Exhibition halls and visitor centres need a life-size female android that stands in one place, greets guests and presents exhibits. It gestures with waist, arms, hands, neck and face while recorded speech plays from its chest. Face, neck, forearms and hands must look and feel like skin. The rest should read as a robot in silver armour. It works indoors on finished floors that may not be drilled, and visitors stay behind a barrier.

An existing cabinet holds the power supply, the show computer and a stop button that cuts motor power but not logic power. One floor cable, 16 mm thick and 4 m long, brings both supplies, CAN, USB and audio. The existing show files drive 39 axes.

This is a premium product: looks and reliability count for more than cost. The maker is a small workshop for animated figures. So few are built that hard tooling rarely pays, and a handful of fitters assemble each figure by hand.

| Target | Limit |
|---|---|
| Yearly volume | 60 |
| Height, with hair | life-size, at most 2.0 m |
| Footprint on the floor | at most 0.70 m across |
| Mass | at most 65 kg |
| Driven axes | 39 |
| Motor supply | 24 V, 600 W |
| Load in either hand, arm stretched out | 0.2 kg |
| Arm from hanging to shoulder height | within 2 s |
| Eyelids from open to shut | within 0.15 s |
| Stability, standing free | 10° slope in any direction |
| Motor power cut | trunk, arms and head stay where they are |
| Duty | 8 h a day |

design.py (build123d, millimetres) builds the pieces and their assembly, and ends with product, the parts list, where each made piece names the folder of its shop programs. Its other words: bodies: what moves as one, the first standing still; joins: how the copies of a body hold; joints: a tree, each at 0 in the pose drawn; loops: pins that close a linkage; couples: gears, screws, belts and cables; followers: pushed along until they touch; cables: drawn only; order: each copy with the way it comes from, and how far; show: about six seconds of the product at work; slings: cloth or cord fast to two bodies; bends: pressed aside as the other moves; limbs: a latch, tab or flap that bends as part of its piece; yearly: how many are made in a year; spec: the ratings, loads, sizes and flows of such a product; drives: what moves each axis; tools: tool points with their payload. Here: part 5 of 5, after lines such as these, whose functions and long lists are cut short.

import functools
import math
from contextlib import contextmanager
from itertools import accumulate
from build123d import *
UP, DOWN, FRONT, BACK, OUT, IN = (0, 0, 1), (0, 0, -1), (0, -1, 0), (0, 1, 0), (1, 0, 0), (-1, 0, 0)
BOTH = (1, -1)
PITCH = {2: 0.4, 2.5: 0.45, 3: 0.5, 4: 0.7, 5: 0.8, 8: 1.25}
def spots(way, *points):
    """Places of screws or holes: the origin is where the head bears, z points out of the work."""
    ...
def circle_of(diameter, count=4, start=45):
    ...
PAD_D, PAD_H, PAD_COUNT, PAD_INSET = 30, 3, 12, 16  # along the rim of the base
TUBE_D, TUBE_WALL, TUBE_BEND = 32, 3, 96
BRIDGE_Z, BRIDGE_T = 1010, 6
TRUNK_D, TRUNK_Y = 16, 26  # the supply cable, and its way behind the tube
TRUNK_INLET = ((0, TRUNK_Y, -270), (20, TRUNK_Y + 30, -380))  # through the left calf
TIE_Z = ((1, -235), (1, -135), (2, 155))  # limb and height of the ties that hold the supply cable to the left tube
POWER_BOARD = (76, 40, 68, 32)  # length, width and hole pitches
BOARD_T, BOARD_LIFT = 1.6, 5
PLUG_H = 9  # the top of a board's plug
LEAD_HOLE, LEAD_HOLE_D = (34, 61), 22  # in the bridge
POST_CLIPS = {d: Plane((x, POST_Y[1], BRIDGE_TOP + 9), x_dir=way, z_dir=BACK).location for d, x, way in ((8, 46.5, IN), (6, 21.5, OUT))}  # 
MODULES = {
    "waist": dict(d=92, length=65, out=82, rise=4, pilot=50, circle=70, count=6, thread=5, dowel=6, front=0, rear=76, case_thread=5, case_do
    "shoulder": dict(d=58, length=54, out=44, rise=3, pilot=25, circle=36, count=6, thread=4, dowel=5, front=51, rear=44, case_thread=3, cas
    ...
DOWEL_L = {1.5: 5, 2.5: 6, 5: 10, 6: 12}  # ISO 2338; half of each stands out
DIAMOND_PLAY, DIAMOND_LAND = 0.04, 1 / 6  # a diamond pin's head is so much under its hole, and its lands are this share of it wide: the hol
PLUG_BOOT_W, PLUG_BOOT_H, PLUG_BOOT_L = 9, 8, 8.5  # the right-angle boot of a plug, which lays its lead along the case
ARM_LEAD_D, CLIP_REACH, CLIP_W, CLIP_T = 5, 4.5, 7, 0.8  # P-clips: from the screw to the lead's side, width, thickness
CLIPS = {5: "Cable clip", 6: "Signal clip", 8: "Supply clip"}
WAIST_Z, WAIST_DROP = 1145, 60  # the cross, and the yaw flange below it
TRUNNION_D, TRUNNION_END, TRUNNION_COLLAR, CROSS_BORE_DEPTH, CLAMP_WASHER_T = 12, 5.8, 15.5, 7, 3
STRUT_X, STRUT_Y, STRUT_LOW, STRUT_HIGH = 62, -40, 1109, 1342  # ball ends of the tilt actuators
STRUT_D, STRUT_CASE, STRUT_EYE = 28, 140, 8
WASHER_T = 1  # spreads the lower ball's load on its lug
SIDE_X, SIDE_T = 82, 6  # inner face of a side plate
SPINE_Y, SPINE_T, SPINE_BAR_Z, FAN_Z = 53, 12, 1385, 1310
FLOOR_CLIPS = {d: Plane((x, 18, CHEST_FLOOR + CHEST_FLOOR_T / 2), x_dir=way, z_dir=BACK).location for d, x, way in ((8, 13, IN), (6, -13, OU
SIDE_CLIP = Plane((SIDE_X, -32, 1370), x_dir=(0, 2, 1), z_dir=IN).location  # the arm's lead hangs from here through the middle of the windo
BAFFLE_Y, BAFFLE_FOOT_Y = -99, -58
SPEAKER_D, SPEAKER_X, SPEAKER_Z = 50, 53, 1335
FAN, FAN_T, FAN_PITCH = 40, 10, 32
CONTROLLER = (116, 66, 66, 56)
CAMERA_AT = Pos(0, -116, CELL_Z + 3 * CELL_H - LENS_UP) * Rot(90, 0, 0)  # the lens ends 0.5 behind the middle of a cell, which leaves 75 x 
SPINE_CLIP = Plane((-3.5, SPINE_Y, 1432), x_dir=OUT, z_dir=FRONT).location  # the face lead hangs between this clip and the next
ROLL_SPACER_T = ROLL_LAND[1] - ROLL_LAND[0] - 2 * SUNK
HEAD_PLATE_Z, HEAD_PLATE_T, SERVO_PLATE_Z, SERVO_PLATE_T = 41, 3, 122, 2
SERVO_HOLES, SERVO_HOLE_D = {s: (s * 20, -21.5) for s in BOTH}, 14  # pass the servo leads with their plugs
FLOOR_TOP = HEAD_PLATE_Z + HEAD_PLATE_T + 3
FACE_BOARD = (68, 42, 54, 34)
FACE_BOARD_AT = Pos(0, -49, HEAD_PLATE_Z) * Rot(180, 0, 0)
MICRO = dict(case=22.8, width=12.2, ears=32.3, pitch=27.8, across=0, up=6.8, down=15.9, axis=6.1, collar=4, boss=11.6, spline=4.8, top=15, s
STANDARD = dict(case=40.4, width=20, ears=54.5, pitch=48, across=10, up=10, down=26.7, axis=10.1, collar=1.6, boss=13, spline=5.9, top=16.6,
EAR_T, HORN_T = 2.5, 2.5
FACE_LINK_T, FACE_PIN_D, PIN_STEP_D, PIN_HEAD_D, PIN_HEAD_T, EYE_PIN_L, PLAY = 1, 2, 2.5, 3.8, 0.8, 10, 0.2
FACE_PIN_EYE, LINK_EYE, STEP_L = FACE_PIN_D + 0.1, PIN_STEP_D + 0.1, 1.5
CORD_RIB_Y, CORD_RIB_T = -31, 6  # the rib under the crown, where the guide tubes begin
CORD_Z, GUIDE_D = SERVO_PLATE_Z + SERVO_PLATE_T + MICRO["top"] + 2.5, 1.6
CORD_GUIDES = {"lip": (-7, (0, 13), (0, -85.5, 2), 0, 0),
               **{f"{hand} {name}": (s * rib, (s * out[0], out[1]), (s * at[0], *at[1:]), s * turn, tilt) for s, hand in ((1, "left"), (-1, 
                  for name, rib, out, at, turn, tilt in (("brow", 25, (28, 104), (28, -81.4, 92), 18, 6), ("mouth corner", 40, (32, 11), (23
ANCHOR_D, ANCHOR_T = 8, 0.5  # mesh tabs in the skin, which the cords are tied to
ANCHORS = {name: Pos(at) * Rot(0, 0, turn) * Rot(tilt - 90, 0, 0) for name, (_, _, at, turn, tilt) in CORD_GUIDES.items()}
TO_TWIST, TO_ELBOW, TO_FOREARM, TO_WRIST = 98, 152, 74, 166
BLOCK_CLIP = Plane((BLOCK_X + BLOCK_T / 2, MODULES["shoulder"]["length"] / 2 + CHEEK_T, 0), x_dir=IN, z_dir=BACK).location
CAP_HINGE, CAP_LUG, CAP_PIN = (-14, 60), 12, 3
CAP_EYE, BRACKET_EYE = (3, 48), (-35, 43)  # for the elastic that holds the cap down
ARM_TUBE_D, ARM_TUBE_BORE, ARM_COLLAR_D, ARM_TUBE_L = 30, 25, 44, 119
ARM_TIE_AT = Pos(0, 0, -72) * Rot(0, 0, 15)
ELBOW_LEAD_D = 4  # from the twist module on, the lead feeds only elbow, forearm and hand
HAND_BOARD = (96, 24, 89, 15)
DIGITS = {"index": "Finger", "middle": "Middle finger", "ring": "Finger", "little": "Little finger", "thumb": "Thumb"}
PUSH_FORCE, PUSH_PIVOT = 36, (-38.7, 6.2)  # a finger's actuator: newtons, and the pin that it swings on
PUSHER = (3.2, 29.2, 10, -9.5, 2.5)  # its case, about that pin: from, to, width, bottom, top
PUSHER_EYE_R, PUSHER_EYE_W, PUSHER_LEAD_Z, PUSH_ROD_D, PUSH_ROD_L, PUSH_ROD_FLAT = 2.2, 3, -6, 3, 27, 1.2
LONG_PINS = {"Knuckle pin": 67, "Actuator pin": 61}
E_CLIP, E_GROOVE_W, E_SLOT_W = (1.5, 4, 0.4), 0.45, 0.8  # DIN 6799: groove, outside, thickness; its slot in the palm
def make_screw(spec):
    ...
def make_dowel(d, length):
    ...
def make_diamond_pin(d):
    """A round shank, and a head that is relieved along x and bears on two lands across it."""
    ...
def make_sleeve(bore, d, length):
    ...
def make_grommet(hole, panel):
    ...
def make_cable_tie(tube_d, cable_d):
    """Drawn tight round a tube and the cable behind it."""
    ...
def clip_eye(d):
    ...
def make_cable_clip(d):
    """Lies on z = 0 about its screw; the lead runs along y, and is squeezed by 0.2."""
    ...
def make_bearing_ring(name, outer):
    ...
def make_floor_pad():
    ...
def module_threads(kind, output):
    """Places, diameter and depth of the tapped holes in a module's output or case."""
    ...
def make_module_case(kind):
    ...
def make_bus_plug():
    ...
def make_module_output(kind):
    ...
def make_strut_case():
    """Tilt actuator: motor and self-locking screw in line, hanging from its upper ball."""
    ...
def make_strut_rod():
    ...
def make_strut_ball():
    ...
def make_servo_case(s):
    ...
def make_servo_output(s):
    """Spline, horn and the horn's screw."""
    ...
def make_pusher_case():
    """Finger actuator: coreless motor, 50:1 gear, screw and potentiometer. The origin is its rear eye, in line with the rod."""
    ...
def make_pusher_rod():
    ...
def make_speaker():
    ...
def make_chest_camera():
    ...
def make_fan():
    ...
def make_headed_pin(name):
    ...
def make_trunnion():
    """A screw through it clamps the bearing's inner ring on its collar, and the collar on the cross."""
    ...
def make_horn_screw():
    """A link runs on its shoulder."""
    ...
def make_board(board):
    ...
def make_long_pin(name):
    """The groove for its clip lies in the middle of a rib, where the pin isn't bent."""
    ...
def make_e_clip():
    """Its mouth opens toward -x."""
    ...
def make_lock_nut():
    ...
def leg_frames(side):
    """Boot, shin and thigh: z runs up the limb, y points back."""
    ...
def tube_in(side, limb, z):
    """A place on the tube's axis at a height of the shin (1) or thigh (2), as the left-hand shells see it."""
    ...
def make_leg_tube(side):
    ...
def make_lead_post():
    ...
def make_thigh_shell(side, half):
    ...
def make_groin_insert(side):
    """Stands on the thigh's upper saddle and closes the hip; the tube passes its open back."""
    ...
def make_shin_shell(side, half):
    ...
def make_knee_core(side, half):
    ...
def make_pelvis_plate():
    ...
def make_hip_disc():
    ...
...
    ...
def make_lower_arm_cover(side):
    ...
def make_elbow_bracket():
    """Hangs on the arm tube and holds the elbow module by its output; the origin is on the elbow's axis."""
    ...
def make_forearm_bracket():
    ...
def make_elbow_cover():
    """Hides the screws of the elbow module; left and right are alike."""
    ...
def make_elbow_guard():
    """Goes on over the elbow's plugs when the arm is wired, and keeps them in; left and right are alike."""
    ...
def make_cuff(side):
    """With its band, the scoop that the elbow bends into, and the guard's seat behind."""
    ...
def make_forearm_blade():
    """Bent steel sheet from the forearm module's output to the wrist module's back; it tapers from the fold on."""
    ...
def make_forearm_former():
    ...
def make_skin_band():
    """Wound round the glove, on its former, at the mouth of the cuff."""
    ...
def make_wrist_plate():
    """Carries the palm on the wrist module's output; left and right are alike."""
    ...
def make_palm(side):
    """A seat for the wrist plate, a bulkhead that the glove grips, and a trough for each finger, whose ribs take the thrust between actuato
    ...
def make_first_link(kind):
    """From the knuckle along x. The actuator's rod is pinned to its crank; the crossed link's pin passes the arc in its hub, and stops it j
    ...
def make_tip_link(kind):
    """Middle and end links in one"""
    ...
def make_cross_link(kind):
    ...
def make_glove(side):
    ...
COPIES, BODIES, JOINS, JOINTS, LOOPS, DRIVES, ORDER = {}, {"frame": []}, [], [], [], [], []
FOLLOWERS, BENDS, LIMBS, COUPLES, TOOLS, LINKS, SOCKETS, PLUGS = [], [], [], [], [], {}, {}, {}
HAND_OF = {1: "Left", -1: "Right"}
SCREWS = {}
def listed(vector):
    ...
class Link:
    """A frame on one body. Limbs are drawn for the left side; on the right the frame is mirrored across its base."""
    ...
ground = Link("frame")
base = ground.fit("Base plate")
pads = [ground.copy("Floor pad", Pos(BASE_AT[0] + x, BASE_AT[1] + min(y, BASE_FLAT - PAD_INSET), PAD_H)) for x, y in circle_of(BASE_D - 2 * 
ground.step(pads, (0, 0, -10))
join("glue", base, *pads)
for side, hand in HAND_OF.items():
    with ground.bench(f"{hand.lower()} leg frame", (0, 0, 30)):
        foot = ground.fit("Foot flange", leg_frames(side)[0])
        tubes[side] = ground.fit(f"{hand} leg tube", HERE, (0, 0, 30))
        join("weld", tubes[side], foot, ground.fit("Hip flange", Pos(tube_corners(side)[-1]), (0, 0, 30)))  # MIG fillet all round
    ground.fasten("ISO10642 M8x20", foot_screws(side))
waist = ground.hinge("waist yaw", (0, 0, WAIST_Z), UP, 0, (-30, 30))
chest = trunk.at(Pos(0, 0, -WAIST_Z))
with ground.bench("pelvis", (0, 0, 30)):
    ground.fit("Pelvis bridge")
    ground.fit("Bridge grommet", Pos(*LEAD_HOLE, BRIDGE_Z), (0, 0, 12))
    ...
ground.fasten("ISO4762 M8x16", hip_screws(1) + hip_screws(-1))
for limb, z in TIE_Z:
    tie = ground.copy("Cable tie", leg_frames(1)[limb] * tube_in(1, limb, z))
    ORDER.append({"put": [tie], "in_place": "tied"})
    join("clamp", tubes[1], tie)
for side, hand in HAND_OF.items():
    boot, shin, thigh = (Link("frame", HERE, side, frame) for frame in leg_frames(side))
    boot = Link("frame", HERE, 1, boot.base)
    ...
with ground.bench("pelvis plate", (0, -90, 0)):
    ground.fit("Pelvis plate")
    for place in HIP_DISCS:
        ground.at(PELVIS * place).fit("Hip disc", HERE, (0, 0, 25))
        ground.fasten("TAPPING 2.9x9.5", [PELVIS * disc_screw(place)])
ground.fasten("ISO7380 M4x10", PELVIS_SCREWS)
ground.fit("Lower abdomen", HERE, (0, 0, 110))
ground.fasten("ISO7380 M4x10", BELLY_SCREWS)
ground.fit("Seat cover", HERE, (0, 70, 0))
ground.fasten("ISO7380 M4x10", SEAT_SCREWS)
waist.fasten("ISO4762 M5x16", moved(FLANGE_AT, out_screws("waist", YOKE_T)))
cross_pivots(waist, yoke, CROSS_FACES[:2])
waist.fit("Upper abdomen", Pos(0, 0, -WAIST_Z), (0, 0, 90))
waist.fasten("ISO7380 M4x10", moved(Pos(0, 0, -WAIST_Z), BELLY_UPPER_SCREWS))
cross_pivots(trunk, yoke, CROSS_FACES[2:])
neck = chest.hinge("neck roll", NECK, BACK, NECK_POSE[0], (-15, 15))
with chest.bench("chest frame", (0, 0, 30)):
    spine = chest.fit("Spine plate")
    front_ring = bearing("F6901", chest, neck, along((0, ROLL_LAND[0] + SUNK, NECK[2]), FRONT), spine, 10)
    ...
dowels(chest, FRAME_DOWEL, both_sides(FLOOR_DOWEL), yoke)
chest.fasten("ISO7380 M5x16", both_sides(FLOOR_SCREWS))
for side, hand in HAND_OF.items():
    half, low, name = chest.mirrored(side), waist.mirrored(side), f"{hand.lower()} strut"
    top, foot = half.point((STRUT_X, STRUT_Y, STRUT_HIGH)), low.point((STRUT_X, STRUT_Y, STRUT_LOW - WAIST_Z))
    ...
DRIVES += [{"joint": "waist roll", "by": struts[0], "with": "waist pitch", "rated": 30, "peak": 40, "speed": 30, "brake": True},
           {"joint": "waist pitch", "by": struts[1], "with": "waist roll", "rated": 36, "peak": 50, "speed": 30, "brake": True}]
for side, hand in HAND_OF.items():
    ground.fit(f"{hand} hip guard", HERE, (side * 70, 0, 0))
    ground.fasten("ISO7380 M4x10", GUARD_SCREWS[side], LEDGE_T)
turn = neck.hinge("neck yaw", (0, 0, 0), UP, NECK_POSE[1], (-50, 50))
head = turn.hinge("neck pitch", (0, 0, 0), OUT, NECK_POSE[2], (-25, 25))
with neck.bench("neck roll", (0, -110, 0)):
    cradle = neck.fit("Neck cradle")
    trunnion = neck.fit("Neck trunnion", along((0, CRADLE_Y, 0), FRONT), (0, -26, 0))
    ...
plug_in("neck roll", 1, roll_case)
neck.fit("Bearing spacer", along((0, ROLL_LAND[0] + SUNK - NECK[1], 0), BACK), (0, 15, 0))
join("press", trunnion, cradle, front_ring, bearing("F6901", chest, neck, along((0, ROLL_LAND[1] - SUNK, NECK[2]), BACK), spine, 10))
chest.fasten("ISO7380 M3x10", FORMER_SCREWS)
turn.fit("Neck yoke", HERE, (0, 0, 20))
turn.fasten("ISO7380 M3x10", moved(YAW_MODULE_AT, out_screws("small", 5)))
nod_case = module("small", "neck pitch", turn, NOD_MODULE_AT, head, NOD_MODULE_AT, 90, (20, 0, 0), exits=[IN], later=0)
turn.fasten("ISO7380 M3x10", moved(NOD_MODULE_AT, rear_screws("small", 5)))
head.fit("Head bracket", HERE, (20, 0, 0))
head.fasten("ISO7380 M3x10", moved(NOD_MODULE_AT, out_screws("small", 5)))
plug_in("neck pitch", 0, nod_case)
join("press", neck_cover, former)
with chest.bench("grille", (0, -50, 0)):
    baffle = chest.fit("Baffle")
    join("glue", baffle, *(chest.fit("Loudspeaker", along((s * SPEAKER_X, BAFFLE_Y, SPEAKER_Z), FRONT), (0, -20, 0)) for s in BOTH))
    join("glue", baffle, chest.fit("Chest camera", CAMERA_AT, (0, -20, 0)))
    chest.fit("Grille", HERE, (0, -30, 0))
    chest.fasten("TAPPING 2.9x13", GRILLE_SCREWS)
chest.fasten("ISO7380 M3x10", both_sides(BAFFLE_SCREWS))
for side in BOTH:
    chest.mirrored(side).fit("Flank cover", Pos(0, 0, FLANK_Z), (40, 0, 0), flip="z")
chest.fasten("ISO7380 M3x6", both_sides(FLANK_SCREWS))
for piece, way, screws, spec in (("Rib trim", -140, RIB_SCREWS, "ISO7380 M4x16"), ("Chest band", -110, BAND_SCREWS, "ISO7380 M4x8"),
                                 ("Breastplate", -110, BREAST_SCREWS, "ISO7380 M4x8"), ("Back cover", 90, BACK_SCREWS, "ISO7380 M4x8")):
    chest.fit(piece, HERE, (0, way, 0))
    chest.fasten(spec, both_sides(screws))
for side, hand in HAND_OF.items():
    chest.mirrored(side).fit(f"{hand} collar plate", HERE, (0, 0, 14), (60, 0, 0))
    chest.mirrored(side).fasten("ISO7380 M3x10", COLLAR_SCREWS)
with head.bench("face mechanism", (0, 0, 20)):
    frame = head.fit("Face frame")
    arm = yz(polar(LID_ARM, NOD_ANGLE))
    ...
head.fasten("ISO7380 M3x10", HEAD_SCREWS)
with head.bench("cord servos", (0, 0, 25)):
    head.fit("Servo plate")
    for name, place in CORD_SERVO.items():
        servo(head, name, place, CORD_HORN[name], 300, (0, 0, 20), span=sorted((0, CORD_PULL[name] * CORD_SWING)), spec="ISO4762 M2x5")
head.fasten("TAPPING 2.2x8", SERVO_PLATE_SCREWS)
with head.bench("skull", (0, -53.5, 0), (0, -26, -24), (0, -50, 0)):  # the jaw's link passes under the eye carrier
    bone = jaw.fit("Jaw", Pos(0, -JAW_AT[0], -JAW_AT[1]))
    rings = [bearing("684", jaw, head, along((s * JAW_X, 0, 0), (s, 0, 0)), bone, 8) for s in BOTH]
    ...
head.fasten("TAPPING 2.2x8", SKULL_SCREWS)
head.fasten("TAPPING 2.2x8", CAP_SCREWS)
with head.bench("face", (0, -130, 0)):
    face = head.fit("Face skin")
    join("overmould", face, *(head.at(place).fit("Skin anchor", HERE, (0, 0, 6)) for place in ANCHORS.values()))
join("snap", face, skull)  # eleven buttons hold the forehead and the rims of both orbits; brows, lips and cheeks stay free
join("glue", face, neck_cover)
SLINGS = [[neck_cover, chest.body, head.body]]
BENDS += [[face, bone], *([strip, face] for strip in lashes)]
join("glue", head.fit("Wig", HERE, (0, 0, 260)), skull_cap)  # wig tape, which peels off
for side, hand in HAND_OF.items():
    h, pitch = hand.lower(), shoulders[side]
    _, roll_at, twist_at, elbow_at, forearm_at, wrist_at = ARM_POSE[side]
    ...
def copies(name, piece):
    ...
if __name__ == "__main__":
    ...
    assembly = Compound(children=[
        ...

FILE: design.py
        *copies("Left hip guard", make_hip_guard(1)),  # Left hip guard
        *copies("Right leg tube", make_leg_tube(-1)),  # Right leg tube
        *copies("Right shin front", make_shin_shell(-1, -1)),  # Right shin front
        *copies("Right knee front", make_knee_core(-1, -1)),  # Right knee front
        *copies("Right thigh front", make_thigh_shell(-1, -1)),  # Right thigh front
        *copies("Right shin rear", make_shin_shell(-1, 1)),  # Right shin rear
        *copies("Right knee rear", make_knee_core(-1, 1)),  # Right knee rear
        *copies("Right thigh rear", make_thigh_shell(-1, 1)),  # Right thigh rear
        *copies("Right groin insert", make_groin_insert(-1)),  # Right groin insert
        *copies("Right hip guard", make_hip_guard(-1)),  # Right hip guard
        *copies("Pelvis plate", make_pelvis_plate()),  # Pelvis plate
        *copies("Hip disc", make_hip_disc()),  # Hip disc
        *copies("Lower abdomen", make_lower_abdomen()),  # Lower abdomen
        *copies("Seat cover", make_seat_cover()),  # Seat cover
        *copies("Upper abdomen", make_upper_abdomen()),  # Upper abdomen
        *copies("Breastplate", make_breastplate()),  # Breastplate
        *copies("Grille", make_grille()),  # Grille
        *copies("Baffle", make_baffle()),  # Baffle
        *copies("Chest band", make_chest_band()),  # Chest band
        *copies("Rib trim", make_rib_trim()),  # Rib trim
        *copies("Flank cover", make_flank_cover()),  # Flank cover
        *copies("Shoulder shield", make_shoulder_shield()),  # Shoulder shield
        *copies("Back cover", make_back_cover()),  # Back cover
        *copies("Midriff cover", make_midriff_cover()),  # Midriff cover
        *copies("Neck former", make_neck_former()),  # Neck former
        *copies("Skull", make_skull()),  # Skull
        *copies("Skull cap", make_skull_cap()),  # Skull cap
        *copies("Jaw", make_jaw()),  # Jaw
        *copies("Face frame", make_face_frame()),  # Face frame
        *copies("Eye pin keeper", make_eye_pin_keeper()),  # Eye pin keeper
        *copies("Skin anchor", make_skin_anchor()),  # Skin anchor
        *copies("Eye carrier", make_eye_carrier()),  # Eye carrier
        *copies("Cap bracket", make_cap_bracket()),  # Cap bracket
        *copies("Shoulder cap", make_shoulder_cap()),  # Shoulder cap
        *copies("Forearm former", make_forearm_former()),  # Forearm former
        *copies("Skin band", make_skin_band()),  # Skin band
        *copies("Waist yoke", make_waist_yoke()),  # Waist yoke
        *copies("Chest yoke", make_chest_yoke()),  # Chest yoke
        *copies("Side plate", make_side_plate()),  # Side plate
        *copies("Neck cradle", make_neck_cradle()),  # Neck cradle
        *copies("Roll crank", make_roll_crank()),  # Roll crank
        *copies("Roll link", make_roll_link()),  # Roll link
        *copies("Neck yoke", make_neck_yoke()),  # Neck yoke
        *copies("Head bracket", make_head_bracket()),  # Head bracket
        *copies("Head plate", make_head_plate()),  # Head plate
        *copies("Servo plate", make_servo_plate()),  # Servo plate
        *copies("Shoulder block", make_shoulder_block()),  # Shoulder block
        *copies("Shoulder yoke", make_shoulder_yoke()),  # Shoulder yoke
        *copies("Shoulder stay", make_shoulder_stay()),  # Shoulder stay
        *copies("Arm tube", make_arm_tube()),  # Arm tube
        *copies("Elbow bracket", make_elbow_bracket()),  # Elbow bracket
        *copies("Wrist plate", make_wrist_plate()),  # Wrist plate
        *copies("Elbow guard", make_elbow_guard()),  # Elbow guard
        *copies("Elbow cover", make_elbow_cover()),  # Elbow cover
        *copies("Forearm bracket", make_forearm_bracket()),  # Forearm bracket
        *copies("Spine plate", make_spine()),  # Spine plate
        *copies("Forearm blade", make_forearm_blade()),  # Forearm blade
        *copies("Trunnion", make_trunnion()),  # Trunnion
        *copies("Neck trunnion", make_headed_pin("Neck trunnion")),  # Neck trunnion
        *copies("Waist cross", make_waist_cross()),  # Waist cross
        *copies("Shoulder hub", make_shoulder_hub()),  # Shoulder hub
        *copies("Link pin", make_headed_pin("Link pin")),  # Link pin
        *copies("Face pin", make_headed_pin("Face pin")),  # Face pin
        *copies("Jaw pin", make_headed_pin("Jaw pin")),  # Jaw pin
        *copies("Eye pin", make_headed_pin("Eye pin")),  # Eye pin
        *copies("Knuckle pin", make_long_pin("Knuckle pin")),  # Knuckle pin
        *copies("Actuator pin", make_long_pin("Actuator pin")),  # Actuator pin
        *copies("Gaze link", make_face_link("Gaze link")),  # Gaze link
        *copies("Lid link", make_face_link("Lid link")),  # Lid link
        *copies("Eye pitch link", make_face_link("Eye pitch link")),  # Eye pitch link
        *copies("Jaw link", make_face_link("Jaw link")),  # Jaw link
        *copies("Eyeball", make_eyeball()),  # Eyeball
        *copies("Iris", make_iris()),  # Iris
        *copies("Neck skin", make_neck_skin()),  # Neck skin
        *copies("Face skin", make_face_skin()),  # Face skin
        *copies("Left eyelid", make_eyelid(1)),  # Left eyelid
        *copies("Left collar plate", make_collar_plate(1)),  # Left collar plate
        *copies("Left upper arm cover", make_upper_arm_cover(1)),  # Left upper arm cover
        *copies("Left lower arm cover", make_lower_arm_cover(1)),  # Left lower arm cover
        *copies("Left cuff", make_cuff(1)),  # Left cuff
        *copies("Left palm", make_palm(1)),  # Left palm
        *copies("Left glove", make_glove(1)),  # Left glove
        *copies("Right eyelid", make_eyelid(-1)),  # Right eyelid
        *copies("Right collar plate", make_collar_plate(-1)),  # Right collar plate
        *copies("Right upper arm cover", make_upper_arm_cover(-1)),  # Right upper arm cover
        *copies("Right lower arm cover", make_lower_arm_cover(-1)),  # Right lower arm cover
        *copies("Right cuff", make_cuff(-1)),  # Right cuff
        *copies("Right palm", make_palm(-1)),  # Right palm
        *copies("Right glove", make_glove(-1)),  # Right glove
        *copies("Finger first link", make_first_link("Finger")),  # Finger first link
        *copies("Finger tip link", make_tip_link("Finger")),  # Finger tip link
        *copies("Finger cross link", make_cross_link("Finger")),  # Finger cross link
        *copies("Middle finger first link", make_first_link("Middle finger")),  # Middle finger first link
        *copies("Middle finger tip link", make_tip_link("Middle finger")),  # Middle finger tip link
        *copies("Middle finger cross link", make_cross_link("Middle finger")),  # Middle finger cross link
        *copies("Little finger first link", make_first_link("Little finger")),  # Little finger first link
        *copies("Little finger tip link", make_tip_link("Little finger")),  # Little finger tip link
        *copies("Little finger cross link", make_cross_link("Little finger")),  # Little finger cross link
        *copies("Thumb first link", make_first_link("Thumb")),  # Thumb first link
        *copies("Thumb tip link", make_tip_link("Thumb")),  # Thumb tip link
        *copies("Thumb cross link", make_cross_link("Thumb")),  # Thumb cross link
        *copies("Power board", make_board(POWER_BOARD)),  # Power board
        *copies("Motion controller", make_board(CONTROLLER)),  # Motion controller
        *copies("Face board", make_board(FACE_BOARD)),  # Face board
        *copies("Hand board", make_board(HAND_BOARD)),  # Hand board
        *copies("Waist module case", make_module_case("waist")),  # Waist module case
        *copies("Waist module output", make_module_output("waist")),  # Waist module output
        *copies("Shoulder module case", make_module_case("shoulder")),  # Shoulder module case
        *copies("Shoulder module output", make_module_output("shoulder")),  # Shoulder module output
        *copies("Arm module case", make_module_case("arm")),  # Arm module case
        *copies("Arm module output", make_module_output("arm")),  # Arm module output
        *copies("Small module case", make_module_case("small")),  # Small module case
        *copies("Small module output", make_module_output("small")),  # Small module output
        *copies("Wrist module case", make_module_case("wrist")),  # Wrist module case
        *copies("Wrist module output", make_module_output("wrist")),  # Wrist module output
        *copies("Bearing 6804 outer ring", make_bearing_ring("6804", True)),  # Bearing 6804 outer ring
        *copies("Bearing 6804 inner ring", make_bearing_ring("6804", False)),  # Bearing 6804 inner ring
        *copies("Bearing F6901 outer ring", make_bearing_ring("F6901", True)),  # Bearing F6901 outer ring
        *copies("Bearing F6901 inner ring", make_bearing_ring("F6901", False)),  # Bearing F6901 inner ring
        *copies("Bearing 684 outer ring", make_bearing_ring("684", True)),  # Bearing 684 outer ring
        *copies("Bearing 684 inner ring", make_bearing_ring("684", False)),  # Bearing 684 inner ring
        *copies("Tilt actuator case", make_strut_case()),  # Tilt actuator case
        *copies("Tilt actuator rod", make_strut_rod()),  # Tilt actuator rod
        *copies("Tilt actuator ball", make_strut_ball()),  # Tilt actuator ball
        *copies("Face servo case", make_servo_case(MICRO)),  # Face servo case
        *copies("Face servo output", make_servo_output(MICRO)),  # Face servo output
        *copies("Jaw servo case", make_servo_case(STANDARD)),  # Jaw servo case
        *copies("Jaw servo output", make_servo_output(STANDARD)),  # Jaw servo output
        *copies("Finger actuator case", make_pusher_case()),  # Finger actuator case
        *copies("Finger actuator rod", make_pusher_rod()),  # Finger actuator rod
        *copies("Loudspeaker", make_speaker()),  # Loudspeaker
        *copies("Chest camera", make_chest_camera()),  # Chest camera
        *copies("Fan", make_fan()),  # Fan
        *copies("Wig", make_wig()),  # Wig
        *copies("Lash strip", make_lash_strip()),  # Lash strip
        *copies("Floor pad", make_floor_pad()),  # Floor pad
        *copies("Board spacer", make_sleeve(3.2, 6, BOARD_LIFT)),  # Board spacer
        *copies("Strut spacer", make_sleeve(5.3, 15, SIDE_X - STRUT_X - STRUT_EYE)),  # Strut spacer
        *copies("Lock nut M5", make_lock_nut()),  # Lock nut M5
        *copies("E-clip", make_e_clip()),  # E-clip
        *copies("Horn screw", make_horn_screw()),  # Horn screw
        *copies("Washer M5", make_sleeve(5.3, 10, WASHER_T)),  # Washer M5
        *copies("Bearing washer", make_sleeve(5.3, 15, CLAMP_WASHER_T)),  # Bearing washer
        *copies("Bearing spacer", make_sleeve(12.1, 16, ROLL_SPACER_T)),  # Bearing spacer
        *copies("Bus plug", make_bus_plug()),  # Bus plug
        *copies("Cable clip", make_cable_clip(5)),  # Cable clip
        *copies("Signal clip", make_cable_clip(6)),  # Signal clip
        *copies("Supply clip", make_cable_clip(8)),  # Supply clip
        *copies("Lead post", make_lead_post()),  # Lead post
        *copies("Cable tie", make_cable_tie(TUBE_D, TRUNK_D)),  # Cable tie
        *copies("Arm cable tie", make_cable_tie(ARM_TUBE_D, ELBOW_LEAD_D)),  # Arm cable tie
        *copies("Bridge grommet", make_grommet(LEAD_HOLE_D, BRIDGE_T)),  # Bridge grommet
        *copies("Head grommet", make_grommet(SERVO_HOLE_D, HEAD_PLATE_T)),  # Head grommet
        *copies("Button screw M3x10", make_screw("ISO7380 M3x10")),  # Button screw M3x10
        *copies("Button screw M3x12", make_screw("ISO7380 M3x12")),  # Button screw M3x12
        *copies("Button screw M3x14", make_screw("ISO7380 M3x14")),  # Button screw M3x14
        *copies("Button screw M3x16", make_screw("ISO7380 M3x16")),  # Button screw M3x16
        *copies("Button screw M3x6", make_screw("ISO7380 M3x6")),  # Button screw M3x6
        *copies("Button screw M4x10", make_screw("ISO7380 M4x10")),  # Button screw M4x10
        *copies("Button screw M4x16", make_screw("ISO7380 M4x16")),  # Button screw M4x16
        *copies("Button screw M4x8", make_screw("ISO7380 M4x8")),  # Button screw M4x8
        *copies("Button screw M5x12", make_screw("ISO7380 M5x12")),  # Button screw M5x12
        *copies("Button screw M5x16", make_screw("ISO7380 M5x16")),  # Button screw M5x16
        *copies("Button screw M5x30", make_screw("ISO7380 M5x30")),  # Button screw M5x30
        *copies("Cap screw M2x5", make_screw("ISO4762 M2x5")),  # Cap screw M2x5
        *copies("Cap screw M2x6", make_screw("ISO4762 M2x6")),  # Cap screw M2x6
        *copies("Cap screw M2x8", make_screw("ISO4762 M2x8")),  # Cap screw M2x8
        *copies("Cap screw M3x12", make_screw("ISO4762 M3x12")),  # Cap screw M3x12
        *copies("Cap screw M3x16", make_screw("ISO4762 M3x16")),  # Cap screw M3x16
        *copies("Cap screw M4x45", make_screw("ISO4762 M4x45")),  # Cap screw M4x45
        *copies("Cap screw M5x16", make_screw("ISO4762 M5x16")),  # Cap screw M5x16
        *copies("Cap screw M5x25", make_screw("ISO4762 M5x25")),  # Cap screw M5x25
        *copies("Cap screw M5x45", make_screw("ISO4762 M5x45")),  # Cap screw M5x45
        *copies("Cap screw M8x16", make_screw("ISO4762 M8x16")),  # Cap screw M8x16
        *copies("Countersunk screw M3x12", make_screw("ISO10642 M3x12")),  # Countersunk screw M3x12
        *copies("Countersunk screw M4x12", make_screw("ISO10642 M4x12")),  # Countersunk screw M4x12
        *copies("Countersunk screw M8x20", make_screw("ISO10642 M8x20")),  # Countersunk screw M8x20
        *copies("Dowel 1.5x5", make_dowel(1.5, 5)),  # Dowel 1.5x5

        *copies("Dowel 1.5x8", make_dowel(1.5, 8)),  # Dowel 1.5x8
        *copies("Dowel 2x8", make_dowel(2, 8)),  # Dowel 2x8
        *copies("Dowel 2x12", make_dowel(2, 12)),  # Dowel 2x12
        *copies("Dowel 2x16", make_dowel(2, 16)),  # Dowel 2x16
        *copies("Dowel 2x20", make_dowel(2, 20)),  # Dowel 2x20
        *copies("Dowel 2.5x6", make_dowel(2.5, 6)),  # Dowel 2.5x6
        *copies("Dowel 3x40", make_dowel(3, 40)),  # Dowel 3x40
        *copies("Dowel 4x8", make_dowel(4, 8)),  # Dowel 4x8
        *copies("Dowel 6x12", make_dowel(6, 12)),  # Dowel 6x12
        *copies("Diamond pin 1.5x5", make_diamond_pin(1.5)),  # Diamond pin 1.5x5
        *copies("Diamond pin 2.5x6", make_diamond_pin(2.5)),  # Diamond pin 2.5x6
        *copies("Diamond pin 5x10", make_diamond_pin(5)),  # Diamond pin 5x10
        *copies("Diamond pin 6x12", make_diamond_pin(6)),  # Diamond pin 6x12
        *copies("Tapping screw 2.2x8", make_screw("TAPPING 2.2x8")),  # Tapping screw 2.2x8
        *copies("Tapping screw 2.9x13", make_screw("TAPPING 2.9x13")),  # Tapping screw 2.9x13
        *copies("Tapping screw 2.9x9.5", make_screw("TAPPING 2.9x9.5")),  # Tapping screw 2.9x9.5
    ])


# ================================================================ the product
NYLON, STEEL, ALUMINIUM, STAINLESS = "PA12", "mild steel S235", "aluminium 6061-T6", "stainless steel 304"
METALLIC, PALE, BLACK, WHITE = "#8b8b88 metallic paint", "#c4c3bf metallic paint", "black plastic", "white plastic"
FLESH, FLESH_NYLON = "#dba88c silicone", "#d39f84 plastic"
BLACK_POWDER, BLACK_ANODISED, ANODISED = "#2c2c2c paint", "black anodised aluminium", "aluminium"


def made(material, finish, inside=None):
    return {"material": material, "finish": finish, **({"inside": inside} if inside else {})}


def bought(name, material, finish, grams, **more):
    return {"bought": name, "material": material, "finish": finish, "grams": grams, **more}


def threads(places, d, depth, male=False):
    return [{"male": male, "d": d, "pitch": PITCH[d], "from": listed(p.position), "to": listed((p * Pos(0, 0, -depth)).position)} for p in places]


def horn_threads(s):
    return threads(spots(UP, *((r, 0, s["top"]) for r in s["reach"])), FACE_PIN_D, HORN_T)


MADE = {
    **dict.fromkeys(("Base plate", "Foot flange", "Hip flange", "Pelvis bridge", "Left leg tube", "Right leg tube"), made(STEEL, BLACK_POWDER)),
    **dict.fromkeys(("Boot half A", "Boot half B", "Left shin front", "Left shin rear", "Right shin front", "Right shin rear", "Breastplate", "Chest band",
                     "Left upper arm cover", "Left lower arm cover", "Left cuff", "Right upper arm cover", "Right lower arm cover", "Right cuff", "Elbow guard"),
                     made(NYLON, METALLIC)),
    **dict.fromkeys(("Left knee front", "Left knee rear", "Left groin insert", "Right knee front", "Right knee rear", "Right groin insert", "Lower abdomen", "Upper abdomen", "Grille",
                     "Baffle", "Midriff cover", "Face frame", "Eye carrier", "Cap bracket", "Eye pin keeper", "Lead post"), made(NYLON, BLACK)),
    **dict.fromkeys(("Left thigh front", "Left thigh rear", "Left hip guard", "Right thigh front", "Right thigh rear", "Right hip guard", "Seat cover", "Back cover"),
                     made(NYLON, METALLIC, BLACK)),
    **dict.fromkeys(("Pelvis plate", "Hip disc", "Rib trim", "Flank cover", "Shoulder shield", "Shoulder cap", "Elbow cover", "Left collar plate", "Right collar plate"), made(NYLON, PALE)),
    **dict.fromkeys(("Neck former", "Skull cap", "Forearm former"), made(NYLON, WHITE)),
    **dict.fromkeys(("Skull", "Jaw", "Left palm", "Right palm", "Finger first link", "Finger tip link", "Middle finger first link", "Middle finger tip link", "Little finger first link",
                     "Little finger tip link", "Thumb first link", "Thumb tip link"), made(NYLON, FLESH_NYLON)),
    **dict.fromkeys(("Waist yoke", "Chest yoke", "Side plate", "Shoulder hub", "Shoulder block", "Arm tube", "Elbow bracket", "Spine plate"), made(ALUMINIUM, BLACK_ANODISED)),
    **dict.fromkeys(("Neck cradle", "Roll crank", "Roll link", "Neck yoke", "Head bracket", "Head plate", "Servo plate", "Shoulder yoke", "Shoulder stay", "Wrist plate", "Forearm bracket"),
                     made(ALUMINIUM, ANODISED)),
    "Forearm blade": made("structural steel S355", "blackened steel"),
    **dict.fromkeys(("Trunnion", "Neck trunnion", "Waist cross"), made("steel C45", "blackened steel")),
    **dict.fromkeys(("Link pin", "Face pin", "Jaw pin", "Eye pin"), made("free-cutting steel 11SMnPb30", "blackened steel")),
    **dict.fromkeys(LONG_PINS, made("tool steel O1", "blackened steel")),
    **dict.fromkeys(("Gaze link", "Lid link", "Eye pitch link", "Jaw link", "Finger cross link", "Middle finger cross link", "Little finger cross link", "Thumb cross link"),
                     made(STAINLESS, "stainless steel")),
    "Eyeball": made("resin", "white plastic"),
    "Iris": made("resin", "#24150f plastic"),
    **dict.fromkeys(("Neck skin", "Face skin", "Left glove", "Right glove"), made("silicone", FLESH)),
    "Skin anchor": made("fabric", "white fabric"),
    **dict.fromkeys(("Left eyelid", "Right eyelid"), made(NYLON, "#3a2a26 plastic")),
    **dict.fromkeys(("Power board", "Motion controller", "Face board", "Hand board"), made("FR4", "green")),
}
TILT = "linear actuator 24 V 24 W, 650 N peak, 35 mm/s unloaded, stroke 50, self-locking screw, absolute position sensor on the rod, end switches, CAN driver, ball ends"
PUSH = f"micro linear actuator 12 V 2 W, {PUSH_FORCE} N, stroke 10, 50:1, steep screw that drives back at 20 N, an eye at each end, potentiometer, current-limited servo driver, JST ZH plug"
MICRO_SERVO = "RC servo 23 x 12 with tapped aluminium horn, 6 V, digital, metal gears, 0.3 N m and 1 A at stall, JST ZH plug"
JAW_SERVO_NAME = "RC servo 40 x 20 with tapped aluminium horn, 6 V, digital, metal gears, 1.8 N m and 2.5 A at stall, JST EH plug"
FITTED = {**dict.fromkeys(("waist", "small"), "absolute encoder, CAN driver"), **dict.fromkeys(("shoulder", "arm"), "absolute encoder, CAN driver, brake"),
          "wrist": "flat motor with Hall sensors, index sensor on the output, lead with JST ZH plug"}
BOUGHT = {
    **{f"{kind.capitalize()} module {part}": bought(f"joint actuator {m['d']} x {m['length']}, 24 V {m['watts']} W brushless, 100:1, {FITTED[kind]}",
                                                    "aluminium", "aluminium" if kind == "arm" else BLACK_ANODISED, round(m["grams"] * share), threads=threads(*module_threads(kind, part == "output")))
       for kind, m in MODULES.items() for part, share in (("case", 0.8), ("output", 0.2))},
    **{f"Bearing {name} {ring} ring": {"bought": f"BEARING {name}"} for name in ("6804", "684") for ring in ("outer", "inner")},
    **{f"Bearing F6901 {ring} ring": bought("flanged ball bearing F6901 ZZ, 12 x 24 x 6", "steel", "steel", grams) for ring, grams in (("outer", 8), ("inner", 3.5))},
    **{name: {"bought": spec, "finish": "blackened steel"} for name, spec in SCREWS.items()},
    **{name: {"bought": "ISO2338 " + name.split()[1]} for name in COPIES if name.startswith("Dowel")},
    **{f"Diamond pin {d:g}x{DOWEL_L[d]}": bought(f"diamond locating pin {d:g} x {DOWEL_L[d]}, shank m6, head {d - DIAMOND_PLAY:g}, hardened", "steel", "steel", grams)
       for d, grams in ((1.5, 0.05), (2.5, 0.17), (5, 1.2), (6, 2))},
    "Tilt actuator case": bought(TILT, "aluminium", BLACK_ANODISED, 330),
    "Tilt actuator rod": bought(TILT, "steel", "chrome", 70),
    "Tilt actuator ball": bought(TILT, "steel", "chrome", 4),
    "Finger actuator case": bought(PUSH, "aluminium", BLACK_ANODISED, 13),
    "Finger actuator rod": bought(PUSH, "steel", "stainless steel", 2),
    "Face servo case": bought(MICRO_SERVO, "pa6, glass-filled", BLACK, 12.7),
    "Face servo output": bought(MICRO_SERVO, "aluminium", ANODISED, 1.8, threads=horn_threads(MICRO)),
    "Jaw servo case": bought(JAW_SERVO_NAME, "pa6, glass-filled", BLACK, 53.8),
    "Jaw servo output": bought(JAW_SERVO_NAME, "aluminium", ANODISED, 4, threads=horn_threads(STANDARD)),
    "Horn screw": bought("slotted low-head shoulder screw M2, shoulder 2.5 x 1.5, hardened", "steel", "blackened steel", 0.18, threads=threads(spots(UP, (0, 0, -STEP_L)), FACE_PIN_D, HORN_T, True)),
    "Loudspeaker": bought("loudspeaker 50 x 16, 8 ohm, 3 W, aluminium cone", "zinc steel", "aluminium", 45),
    "Chest camera": bought("USB camera and microphone module 5 V 1 W", "ABS", BLACK, 8),
    "Fan": bought("axial fan 40 x 40 x 10, 24 V 1.2 W, 11 m3/h", "pbt, glass-filled", BLACK, 17),
    "Wig": bought("bob wig with fringe on a net cap", "fabric", "#141213 fabric", 180),
    "Lash strip": bought("false eyelash strip", "fabric", "#141213 fabric", 0.05),
    "Floor pad": {"bought": f"FOOT {PAD_D}x{PAD_H}"},
    "Board spacer": bought("spacer sleeve 3.2 x 6 x 5", "PA6", WHITE, 0.1),
    "Strut spacer": bought("spacer sleeve 5.3 x 15 x 12", "steel", "zinc steel", 14.5),
    "Cable tie": bought("cable tie 4.8 x 200, 220 N", "PA66", BLACK, 1.2, flexible=True),
    "Arm cable tie": bought("cable tie 4.8 x 160, 220 N", "PA66", BLACK, 0.9, flexible=True),
    "Skin band": bought("hook-and-loop tie 8 x 250", "fabric", "black fabric", 2),
    **{name: bought(f"P-clip for a cable of {d} mm, M3", "PA66", BLACK, round(0.1 + 0.03 * d, 2)) for d, name in CLIPS.items()},
    "Bus plug": bought("keyed 4-way plug, 8.5 A, with a moulded right-angle boot", "PA66", BLACK, 2),
    "Bearing washer": bought("spacer sleeve 5.3 x 15 x 3", "steel", "zinc steel", 3.6),
    "Bearing spacer": bought(f"ground spacer ring 12.1 x 16 x {ROLL_SPACER_T:g}", "steel", "steel", 1.4),
    "E-clip": {"bought": f"DIN6799 {E_CLIP[0]}"},
    "Washer M5": {"bought": "ISO7089 M5"},
    "Bridge grommet": bought("rubber grommet 22 x 18 for a 6 mm panel", "rubber", "black rubber", 2),
    "Head grommet": bought("rubber grommet 14 x 10 for a 3 mm panel", "rubber", "black rubber", 0.6),
    "Lock nut M5": {"bought": "ISO7040 M5"},
}


# ================================================================ cables and show
# Where each board has its keyed sockets
POWER_PLUGS = {"supply": (21, 0), "signals in": (31, 0), "chest": (-24, 5), "waist": (-24, -6), "signals": (-20, 15)}
CONTROLLER_PLUGS = {"supply": (0, -26), "signals": (-19, -27), "left arm": (51, 16), "right arm": (-51, 16), "neck": (51, 3), "face": (-51, 3), "left strut": (51, -10), "right strut": (-51, -10),
                    "left speaker": (18, 27), "right speaker": (-18, 27), "camera": (0, 27), "fan": (50, -27)}
SERVO_SOCKETS = ((10, -10), (18, -10), (26, -10), (10.5, -18), (18.5, -18))
FACE_SERVOS = {1: ("lip", "left brow", "left eyelid", "left mouth corner", "left eye yaw"), -1: ("right mouth corner", "right brow", "right eyelid", "eye pitch", "right eye yaw")}
FACE_PLUGS = {"supply": (0, 15), "jaw": (0, -17.5), **{name: (side * x, y) for side, names in FACE_SERVOS.items() for name, (x, y) in zip(names, SERVO_SOCKETS)}}
HAND_PLUGS = {"supply": (34, 0), "wrist": (-30, -9), **{digit: (-18 - 5 * k, 8) for k, digit in enumerate(DIGITS)}}
FINGER_WAYS = {"index": ((29, -6, 7.5), (33, -20, 7.5)), "middle": ((33, -1, 1), (42, -5.5, 0)), "ring": (), "little": ((32, 17, 1),), "thumb": ((7, -12, -12), (13, -22, -10), (20, -26.3, -10.5))}  # the leads in the palm


def lead(d, *runs, finish="black rubber"):
    """A cable through runs: a link, and points in its frame. At an Axis a plug, clip or tie holds it in that direction."""
    stops = [(link.body, link.point(p.position), link.way(p.direction)) if isinstance(p, Axis) else (link.body, link.point(p), None) for link, *points in runs for p in points]
    steps = [(b[1] - a[1]) / (b[1] - a[1]).length ** 2 for a, b in zip(stops, stops[1:])]
    ways = [(a + b).normalized() for a, b in zip(steps[:1] + steps, steps + steps[-1:])]
    CABLES.append({"d": d, "finish": finish, "through": [[body, listed(point), listed(way if held is None else held)] for (body, point, held), way in zip(stops, ways)]})


def from_board(board, at):
    return board, Axis((*at, 1), UP), Axis((*at, PLUG_H), UP)


def to_board(board, at):
    return board, Axis((*at, PLUG_H), DOWN), Axis((*at, 1), DOWN)


def into(joint, socket=0):
    return PLUGS[joint][socket], Axis((PLUG_BOOT_L, 0, PLUG_BOOT_H / 2), IN)


def out_of(joint, socket=1):
    return PLUGS[joint][socket], Axis((PLUG_BOOT_L, 0, PLUG_BOOT_H / 2), OUT)


def clipped(link, place, way, d=ARM_LEAD_D):
    x, z = clip_eye(d)
    return link, Axis((place * Pos(x, 0, z)).position, way)


# The mains supply, show computer, stop button and safety relay stand in a cabinet of their own. The floor cable brings:
#   24 V 25 A for the motors, which the stop button cuts; 24 V 2 A for logic, which stays on; CAN, USB and balanced audio. No mains enters the figure, so its metal needs no earth.
#   It is 4 m long, with 2 x 4 mm2 for the motors. USB has its own 5 V and return (0.34 mm2) from the computer to the camera, which sits on nylon; neither board joins that return
#   to the motors' ground. So it carries the camera's 0.2 A alone, and rises 0.05 V over its 4.7 m, of 0.125 V allowed.
# Power board: feeds the waist yaw module (4 A, 5 A fuse) and the motion controller (17.2 A with all drives at their rating; 20 A fuse, 2 x 2.5 mm2, XT60).
#   A second, screened lead through the waist takes the logic rail (2 A fuse), CAN, USB and audio to the controller.
# Motion controller: makes 5 V 1.5 A and 3.3 V; is master of the CAN bus; has an amplifier for each loudspeaker, the fan's switch and the camera's socket.
#   Motor rail and CAN go on in six fused branches: to each tilt actuator, along the neck chain (roll, yaw, pitch), to the face board,
#   and along each arm's chain (shoulder pitch and roll, twist, elbow, forearm twist, hand board). The power cores are 0.75 mm2 in a 5 mm lead and 0.5 mm2 in a 4 mm one.
#   Every module but the wrist's, and each tilt actuator, has its own driver and absolute sensor; shoulder and arm modules switch their own brakes.
#   An arm takes 9 A for the fraction of a second of a peak; the controller shares the peaks out so that the sum stays under 25 A.
# Face board: three rails of 6 V 5 A, for five servos (5 A at stall), five more and the jaw's (2.5 A), each servo behind its own fuse; 3.6 A from the 24 V at most.
# Hand board: behind a 1.5 A fuse, makes 12 V 1 A and the pulses for five finger actuators, and drives the wrist (0.4 A at its peak).
# The ranges are those of each axis alone. The controller keeps the arms clear of the body and limits each drive's current; visitors stay behind a barrier.
# Every lead is a multicore with its own return: three cores (supply, ground, pulse) to each servo and finger actuator, nine to each wrist, two to each loudspeaker and the fan.
# The waist leads and the face lead are clipped on both sides of their joints, so no board's plug is pulled: 200 of lead for a span of 170 to 190 at the waist, and for 135 to 175 at the neck.
# Across a joint a lead hangs in a free loop between two plugs, clips or ties, which is longer than either end of the range needs.
# The elbow's loop carries 2 A at rated load and 3 A at a peak. It is 133 long, and bends on 3.8 diameters when the arm is straight.
BRANCHES = {"left arm": (6.1, 7.5), "right arm": (6.1, 7.5), "left strut": (1, 2), "right strut": (1, 2), "neck": (1.5, 3), "face": (1.5, 4)}  # amperes: at rated load, and of the fuse
CABLES = []
left_shin, left_thigh = (Link("frame", frame) for frame in leg_frames(1)[1:])
behind = lambda limb, *heights: [(tube_in(1, limb, z) * Pos(0, (TUBE_D + TRUNK_D) / 2 if (limb, z) in TIE_Z else TRUNK_Y, 0)).position for z in heights]
through_bridge = lambda x, y: (ground, Axis((LEAD_HOLE[0] + x, LEAD_HOLE[1] + y, BRIDGE_Z + BRIDGE_T / 2), UP))
belly = waist.at(Pos(0, 0, -WAIST_Z))
up_the_leg = ((ground, (900, -5, 8), (700, 0, 8), (570, 15, 8), (470, 45, 14), (390, 85, 42), (326, 110, 84)), (left_shin, (38, 66, -452), TRUNK_INLET[1], *behind(1, -270, -235, -180, -135, -90, -50)),
              (left_thigh, *behind(2, 0, 32, 95, 155, 215, 270)), (ground, (28, 48, 925)))
lead(TRUNK_D, *up_the_leg, (power_board, (*POWER_PLUGS["supply"], 36), (*POWER_PLUGS["supply"], 1)))
lead(6, *up_the_leg, (ground, (16, 64, 960)), to_board(power_board, POWER_PLUGS["signals in"]))  # the screened bundle inside the floor cable, which leaves its jacket in the pelvis
lead(4, from_board(power_board, POWER_PLUGS["waist"]), (ground, (-32, 80, 977), (0, 86, 976), (28, 74, 988)), through_bridge(-1, 6), (ground, (26, 71, 1033), (4, 85, 1040), (-22, 78, 1040), (-24, 60, 1039)), into("waist yaw"))
lead(8, from_board(power_board, POWER_PLUGS["chest"]), (ground, (-32, 60, 966), (-1, 50, 956), (29, 54, 973)), through_bridge(4, -2.2), clipped(ground, POST_CLIPS[8], UP, 8), (ground, (25, 58, 1054), (0, 55, 1076), (-13, 51, 1100)),
     (belly, (-12, 44, 1145)), (chest, (2, 29, 1174)), clipped(chest, FLOOR_CLIPS[8], UP, 8), (chest, (3, 3, 1250), (2, 6, 1263)), to_board(controller, CONTROLLER_PLUGS["supply"]))
lead(6, from_board(power_board, POWER_PLUGS["signals"]), (ground, (-29, 51, 974), (-2, 45, 968), (22, 52, 981)), through_bridge(-5, -3.2), clipped(ground, POST_CLIPS[6], UP, 6), (ground, (18, 57, 1049), (-8, 53, 1070), (-22, 48, 1099)),
     (belly, (-22, 40, 1145)), (chest, (-9, 28, 1175)), clipped(chest, FLOOR_CLIPS[6], UP, 6), (chest, (-11, 13, 1229), (-17, 12, 1267)), to_board(controller, CONTROLLER_PLUGS["signals"]))
lead(2.5, from_board(controller, CONTROLLER_PLUGS["fan"]), (chest, (58, 28, 1283), (71, 35, 1285), (60, 62, 1294), (38, 71, 1308), Axis((FAN / 2, 71, FAN_Z), IN)))
lead(3, from_board(controller, CONTROLLER_PLUGS["camera"]), (chest, (4, -20, 1326), Axis((0, CAMERA_AT.position.Y, SPEAKER_Z), FRONT)))
lead(4, from_board(controller, CONTROLLER_PLUGS["neck"]), (chest, (58, 24, 1319), (71, 30, 1337), (66, 56, 1350), (54, 75, 1368), (36, 82, 1398)), into("neck roll"))
lead(4, out_of("neck roll"), (chest, (-23, 66, 1415), (-22, 57, 1438), (-8, 39, 1456), (-27, 24, 1486)), (neck, (-22, 20, -61)), into("neck yaw"))
lead(4, out_of("neck yaw"), (neck, (24, 12, -49), (22, -8, -64), (6, -21, -60)), (turn, (-1, -21, -30)), into("neck pitch"))
lead(5, from_board(controller, CONTROLLER_PLUGS["face"]), (chest, (-42, 17, 1317), (-16, 14, 1350), (0, 32, 1396)), clipped(chest, SPINE_CLIP, UP), (chest, (4, 35, 1454), (2, 3, 1457), (0, -25, 1463), (6, -26, 1513)),
     (turn, (16, -25, -28)), clipped(head, HEAD_CLIP, (0, -1, 2)), (head, Axis((19, -35.5, 4), (0, -3, 2)), Axis((13.5, -52, 8), (-4, -5, 0)), Axis((3, -62, 15), (-6, -4, 9))), to_board(face_board, FACE_PLUGS["supply"]))
for side, hand in HAND_OF.items():
    h, half = hand.lower(), chest.mirrored(side)
    pitch, roll, twist, elbow, forearm, wrist = (LINKS[f"{h} {name}"] for name in ("shoulder pitch", "shoulder roll", "arm twist", "elbow", "forearm twist", "wrist"))
    board, palm = SOCKETS[f"{h} hand board"], wrist.at(Rot(0, 90, 0))
    lead(4, from_board(controller, CONTROLLER_PLUGS[f"{h} strut"]), (half, (50, 6, 1290)), (LINKS[f"{h} strut"], Axis((0, STRUT_D / 2, -46), FRONT)))
    lead(2.5, from_board(controller, CONTROLLER_PLUGS[f"{h} speaker"]), (half, (20, 0, 1332), (32, -50, 1330), Axis((SPEAKER_X, BAFFLE_Y + 14, SPEAKER_Z), FRONT)))
    lead(ARM_LEAD_D, from_board(controller, CONTROLLER_PLUGS[f"{h} arm"]), (half, (47, 16, 1333), (30, -14, 1368), (18, -31, 1409)), into(pitch.body))
    lead(ARM_LEAD_D, out_of(pitch.body), (half, (62, -34, 1402), (75, -31, 1386)), clipped(half, SIDE_CLIP, (0, 1, -2)), (half, (80, -6, 1352), (92, 5, 1349)), (pitch, (-51, 34, -22)), clipped(pitch, BLOCK_CLIP, UP),
         (pitch, (-40, 40, 22), (-14, 37, 32)), into(roll.body))
    lead(ARM_LEAD_D, out_of(roll.body), (pitch, (-9, -32, 34), (-20, -44, 22), (-16, -54, 1)), (roll, (-20, -40, -20), (-28, -25, -41), (-23, -25, -64)), into(twist.body, 1))
    lead(ELBOW_LEAD_D, out_of(twist.body, 0), (roll, (27, -15, -62), (27, 9, -71), (19, 20, -85)), (twist, (12, 22, -20), (7, 25, -34), (-1, 26, -47)), (twist.at(ARM_TIE_AT), Axis((0, (ARM_TUBE_D + ELBOW_LEAD_D) / 2, 0), DOWN)),
         (twist, (-4, 25, -102), (-13, 25, -126), (-37, 30, -142), (-56, 20, -162)), (elbow, (-44, 25, 4)), into(elbow.body))
    lead(ELBOW_LEAD_D, out_of(elbow.body), (elbow, (27, 23, -11), (26, 8, -32), (24, -12, -41)), into(forearm.body))
    lead(ELBOW_LEAD_D, out_of(forearm.body), (elbow, (-2, -20, -77)), (forearm, (-19, -12, -26), (-19, -13, -29), (-12, -16, -43)), to_board(board, HAND_PLUGS["supply"]))
    eye = Vector(CAP_EYE[0] - CAP_HINGE[0], 0, CAP_EYE[1] - CAP_HINGE[1])  # a loop of shock cord, stretched to 2 N
    for s in BOTH:
        lead(1.5, (pitch, *((BRACKET_EYE[0] + x, s * y, BRACKET_EYE[1]) for x, y in ((0, 0), (0, 9), (5, 11.5), (16, 10.5)))), (LINKS[f"{h} shoulder cap"], eye + (-4, s * 5, -0.5), eye + (0, s * 2, 0), eye))
    on_board = lambda name: from_board(board, (HAND_PLUGS[name][0], side * HAND_PLUGS[name][1]))  # the same board serves both arms
    lead(3, on_board("wrist"), (forearm, Axis((side * 9, -10, -124), DOWN), Axis((0, -8, WRIST["d"] / 2 - TO_WRIST), DOWN)))
    for k, digit in enumerate(DIGITS):
        y, over = (3 * k - 1, 1) if k < 4 else (-8, -1)  # the thumb's lead passes under the wrist module, the others over it and through the bulkhead
        window = ((13, y, 7), (21, y, 4)) if over > 0 else ()
        lead(1.2, on_board(digit), (board, Axis((HAND_PLUGS[digit][0] - 5, side * HAND_PLUGS[digit][1], 20.5 - 1.4 * k), IN)),
             (forearm, (side * 7, 2 * k - 16, -129 - 2 * k), (side * (k - 8) * (over > 0), max(y - 9, -10), -145 - k), (over * 9, y - 2, -155.5), (over * 13.1, y, -166)), (palm, *window, *FINGER_WAYS[digit]),
             (LINKS[f"{h} {digit} actuator"], Axis((PUSHER[0], 0, PUSHER_LEAD_Z), OUT)))

# Servo leads turn under the face board and rise through the head plate.
SERVO_WAYS = {"left eye yaw": ((13, -21, 70), (9, -27, 105), (34, -17, 117)), "right eye yaw": ((-13, -21, 70), (-9, -26, 106), (-31, -16, 118)),
              "left eyelid": ((29, -14, 57), (47, -1, 59), (52, 10, 66)), "right eyelid": ((-30, -13, 57), (-47, -1, 59), (-53, 9, 65)),
              "eye pitch": ((-28, -12, 57), (-34, 10, 56), (-42, 38, 66)), "jaw": ((11, -13, 57), (3, 14, 56), (-5, 36, 66)),
              "lip": ((12, -18, 64), (4, -14, 90)), "left brow": ((12, -16, 64), (8, -2, 88), (15, 12, 96)), "right brow": ((-14, -16, 64), (-10, -2, 88), (-15, 12, 96)),
              "left mouth corner": ((10, -16, 64), (6, 8, 90), (4, 32, 97), (12, 42, 100)), "right mouth corner": ((-14, -16, 64), (-8, 8, 90), (-12, 32, 96))}
for side, names in FACE_SERVOS.items():
    for name, offset in zip((*names, "jaw") if side > 0 else names, circle_of(5, 6, 210)):
        socket, hole = Vector((FACE_BOARD_AT * Pos(*FACE_PLUGS[name], BOARD_LIFT + BOARD_T + PLUG_H)).position), Vector(*SERVO_HOLES[side]) + Vector(*offset)
        across_to = hole - Vector(socket.X, socket.Y)
        lead(1.8, from_board(face_board, FACE_PLUGS[name]), (head, socket + across_to / 2 - Vector(UP) * across_to.length / 2, Axis(socket + across_to, UP), Axis(hole + (0, 0, FLOOR_TOP), UP), *SERVO_WAYS[name]),
             (SOCKETS[name], Axis((0, 0, 0), DOWN)))

# A cord runs from each crown servo's horn through a guide tube, which is glued into the rib and the skull's front, and on in a groove to its anchor, through whose mesh it is tied.
# As drawn the skin is at rest and the cord just taut. The horn only draws it, by 8 mm, and the skin pulls it back against its buttons in the skull.
# The tube's way on the left side, and y at its end:
CORD_WAYS = {"lip": (((-7, -44, 141), (-4, -62, 124), (0, -74, 96), (0, -75, 50), (0, -73, 24), (0, -77, 14)), -84.2),
             "brow": (((25, -43, 141), (26, -54, 128), (27, -62, 111), (28, -72, 104)), -79.8),
             "mouth corner": (((40, -39, 141), (44, -46, 128), (52, -42, 104), (56, -32, 80), (54, -26, 48), (42, -44, 24), (33, -62, 12), (32, -70, 11)), -77.3)}
for name, (rib, out, *_) in CORD_GUIDES.items():
    way, out_y = CORD_WAYS[name.removeprefix("left ").removeprefix("right ")]
    tube = [(rib, CORD_RIB_Y, CORD_Z), (rib, CORD_RIB_Y - CORD_RIB_T, CORD_Z), *((-x if "right" in name else x, y, z) for x, y, z in way), (out[0], out_y + 1.5, out[1])]
    horn = CORD_HORN[name] * MICRO["reach"][-1]
    lead(GUIDE_D, (head, *tube), finish="white nylon")
    lead(0.6, (LINKS[name], horn + Vector(0, 0, MICRO["top"]), horn + Vector(0, 0, MICRO["top"] + 2.5)), (head, *tube, (out[0], out_y, out[1] - 1)), (head.at(ANCHORS[name]), (0, 0, ANCHOR_T)), finish="white nylon")


def both(joint, left, right=None):
    return {f"left {joint}": left, f"right {joint}": left if right is None else right}


GESTURES = [
    ({"waist yaw": -18, "waist roll": 3, "neck yaw": -25, "neck roll": 7, "right shoulder pitch": 60, "right shoulder roll": 25, "right arm twist": -10, "right forearm twist": -85, "left elbow": -55,
      "jaw": 6}, 1.4),
    ({"right arm twist": 25, "right wrist": -35, "jaw": 0, **both("mouth corner", 15, -15)}, 0.6),
    ({"waist yaw": 20, "waist roll": -3, "neck yaw": 38, "neck roll": -5, "neck pitch": -8, **both("shoulder pitch", 45, 10), **both("shoulder roll", 35, 4), **both("arm twist", 20, -15), "left elbow": -50,
      **both("forearm twist", 45, 0), **both("wrist", -25, 0), **both("brow", 15, -15), "lip": -12, "jaw": 5}, 1.8),
]
AT_REST = dict.fromkeys((name for move, _ in GESTURES for name in move), 0)
GESTURES += [({**AT_REST, "waist pitch": 12, "neck pitch": 12, **both("elbow", -20)}, 1.4), ({**AT_REST, "waist pitch": 0, "right elbow": 0}, 0.8)]
SHOW = [{"move": move, "seconds": seconds} for move, seconds in GESTURES]

product = {
    "name": "Standing female android",
    "yearly": 60,
    "pieces": {**{name: {"folder": name.lower().replace(" ", "_"), **entry} for name, entry in MADE.items()}, **BOUGHT},
    "bodies": BODIES,
    "joins": JOINS,
    "joints": JOINTS,
    "loops": LOOPS,
    "couples": COUPLES,
    "followers": FOLLOWERS,
    "limbs": LIMBS,
    "bends": BENDS,
    "slings": SLINGS,
    "drives": DRIVES,
    "tools": TOOLS,
    "cables": CABLES,
    "order": ORDER,
    "show": SHOW,
    "spec": {"grams": 55000, "volts": 24, "watts": 600},
}
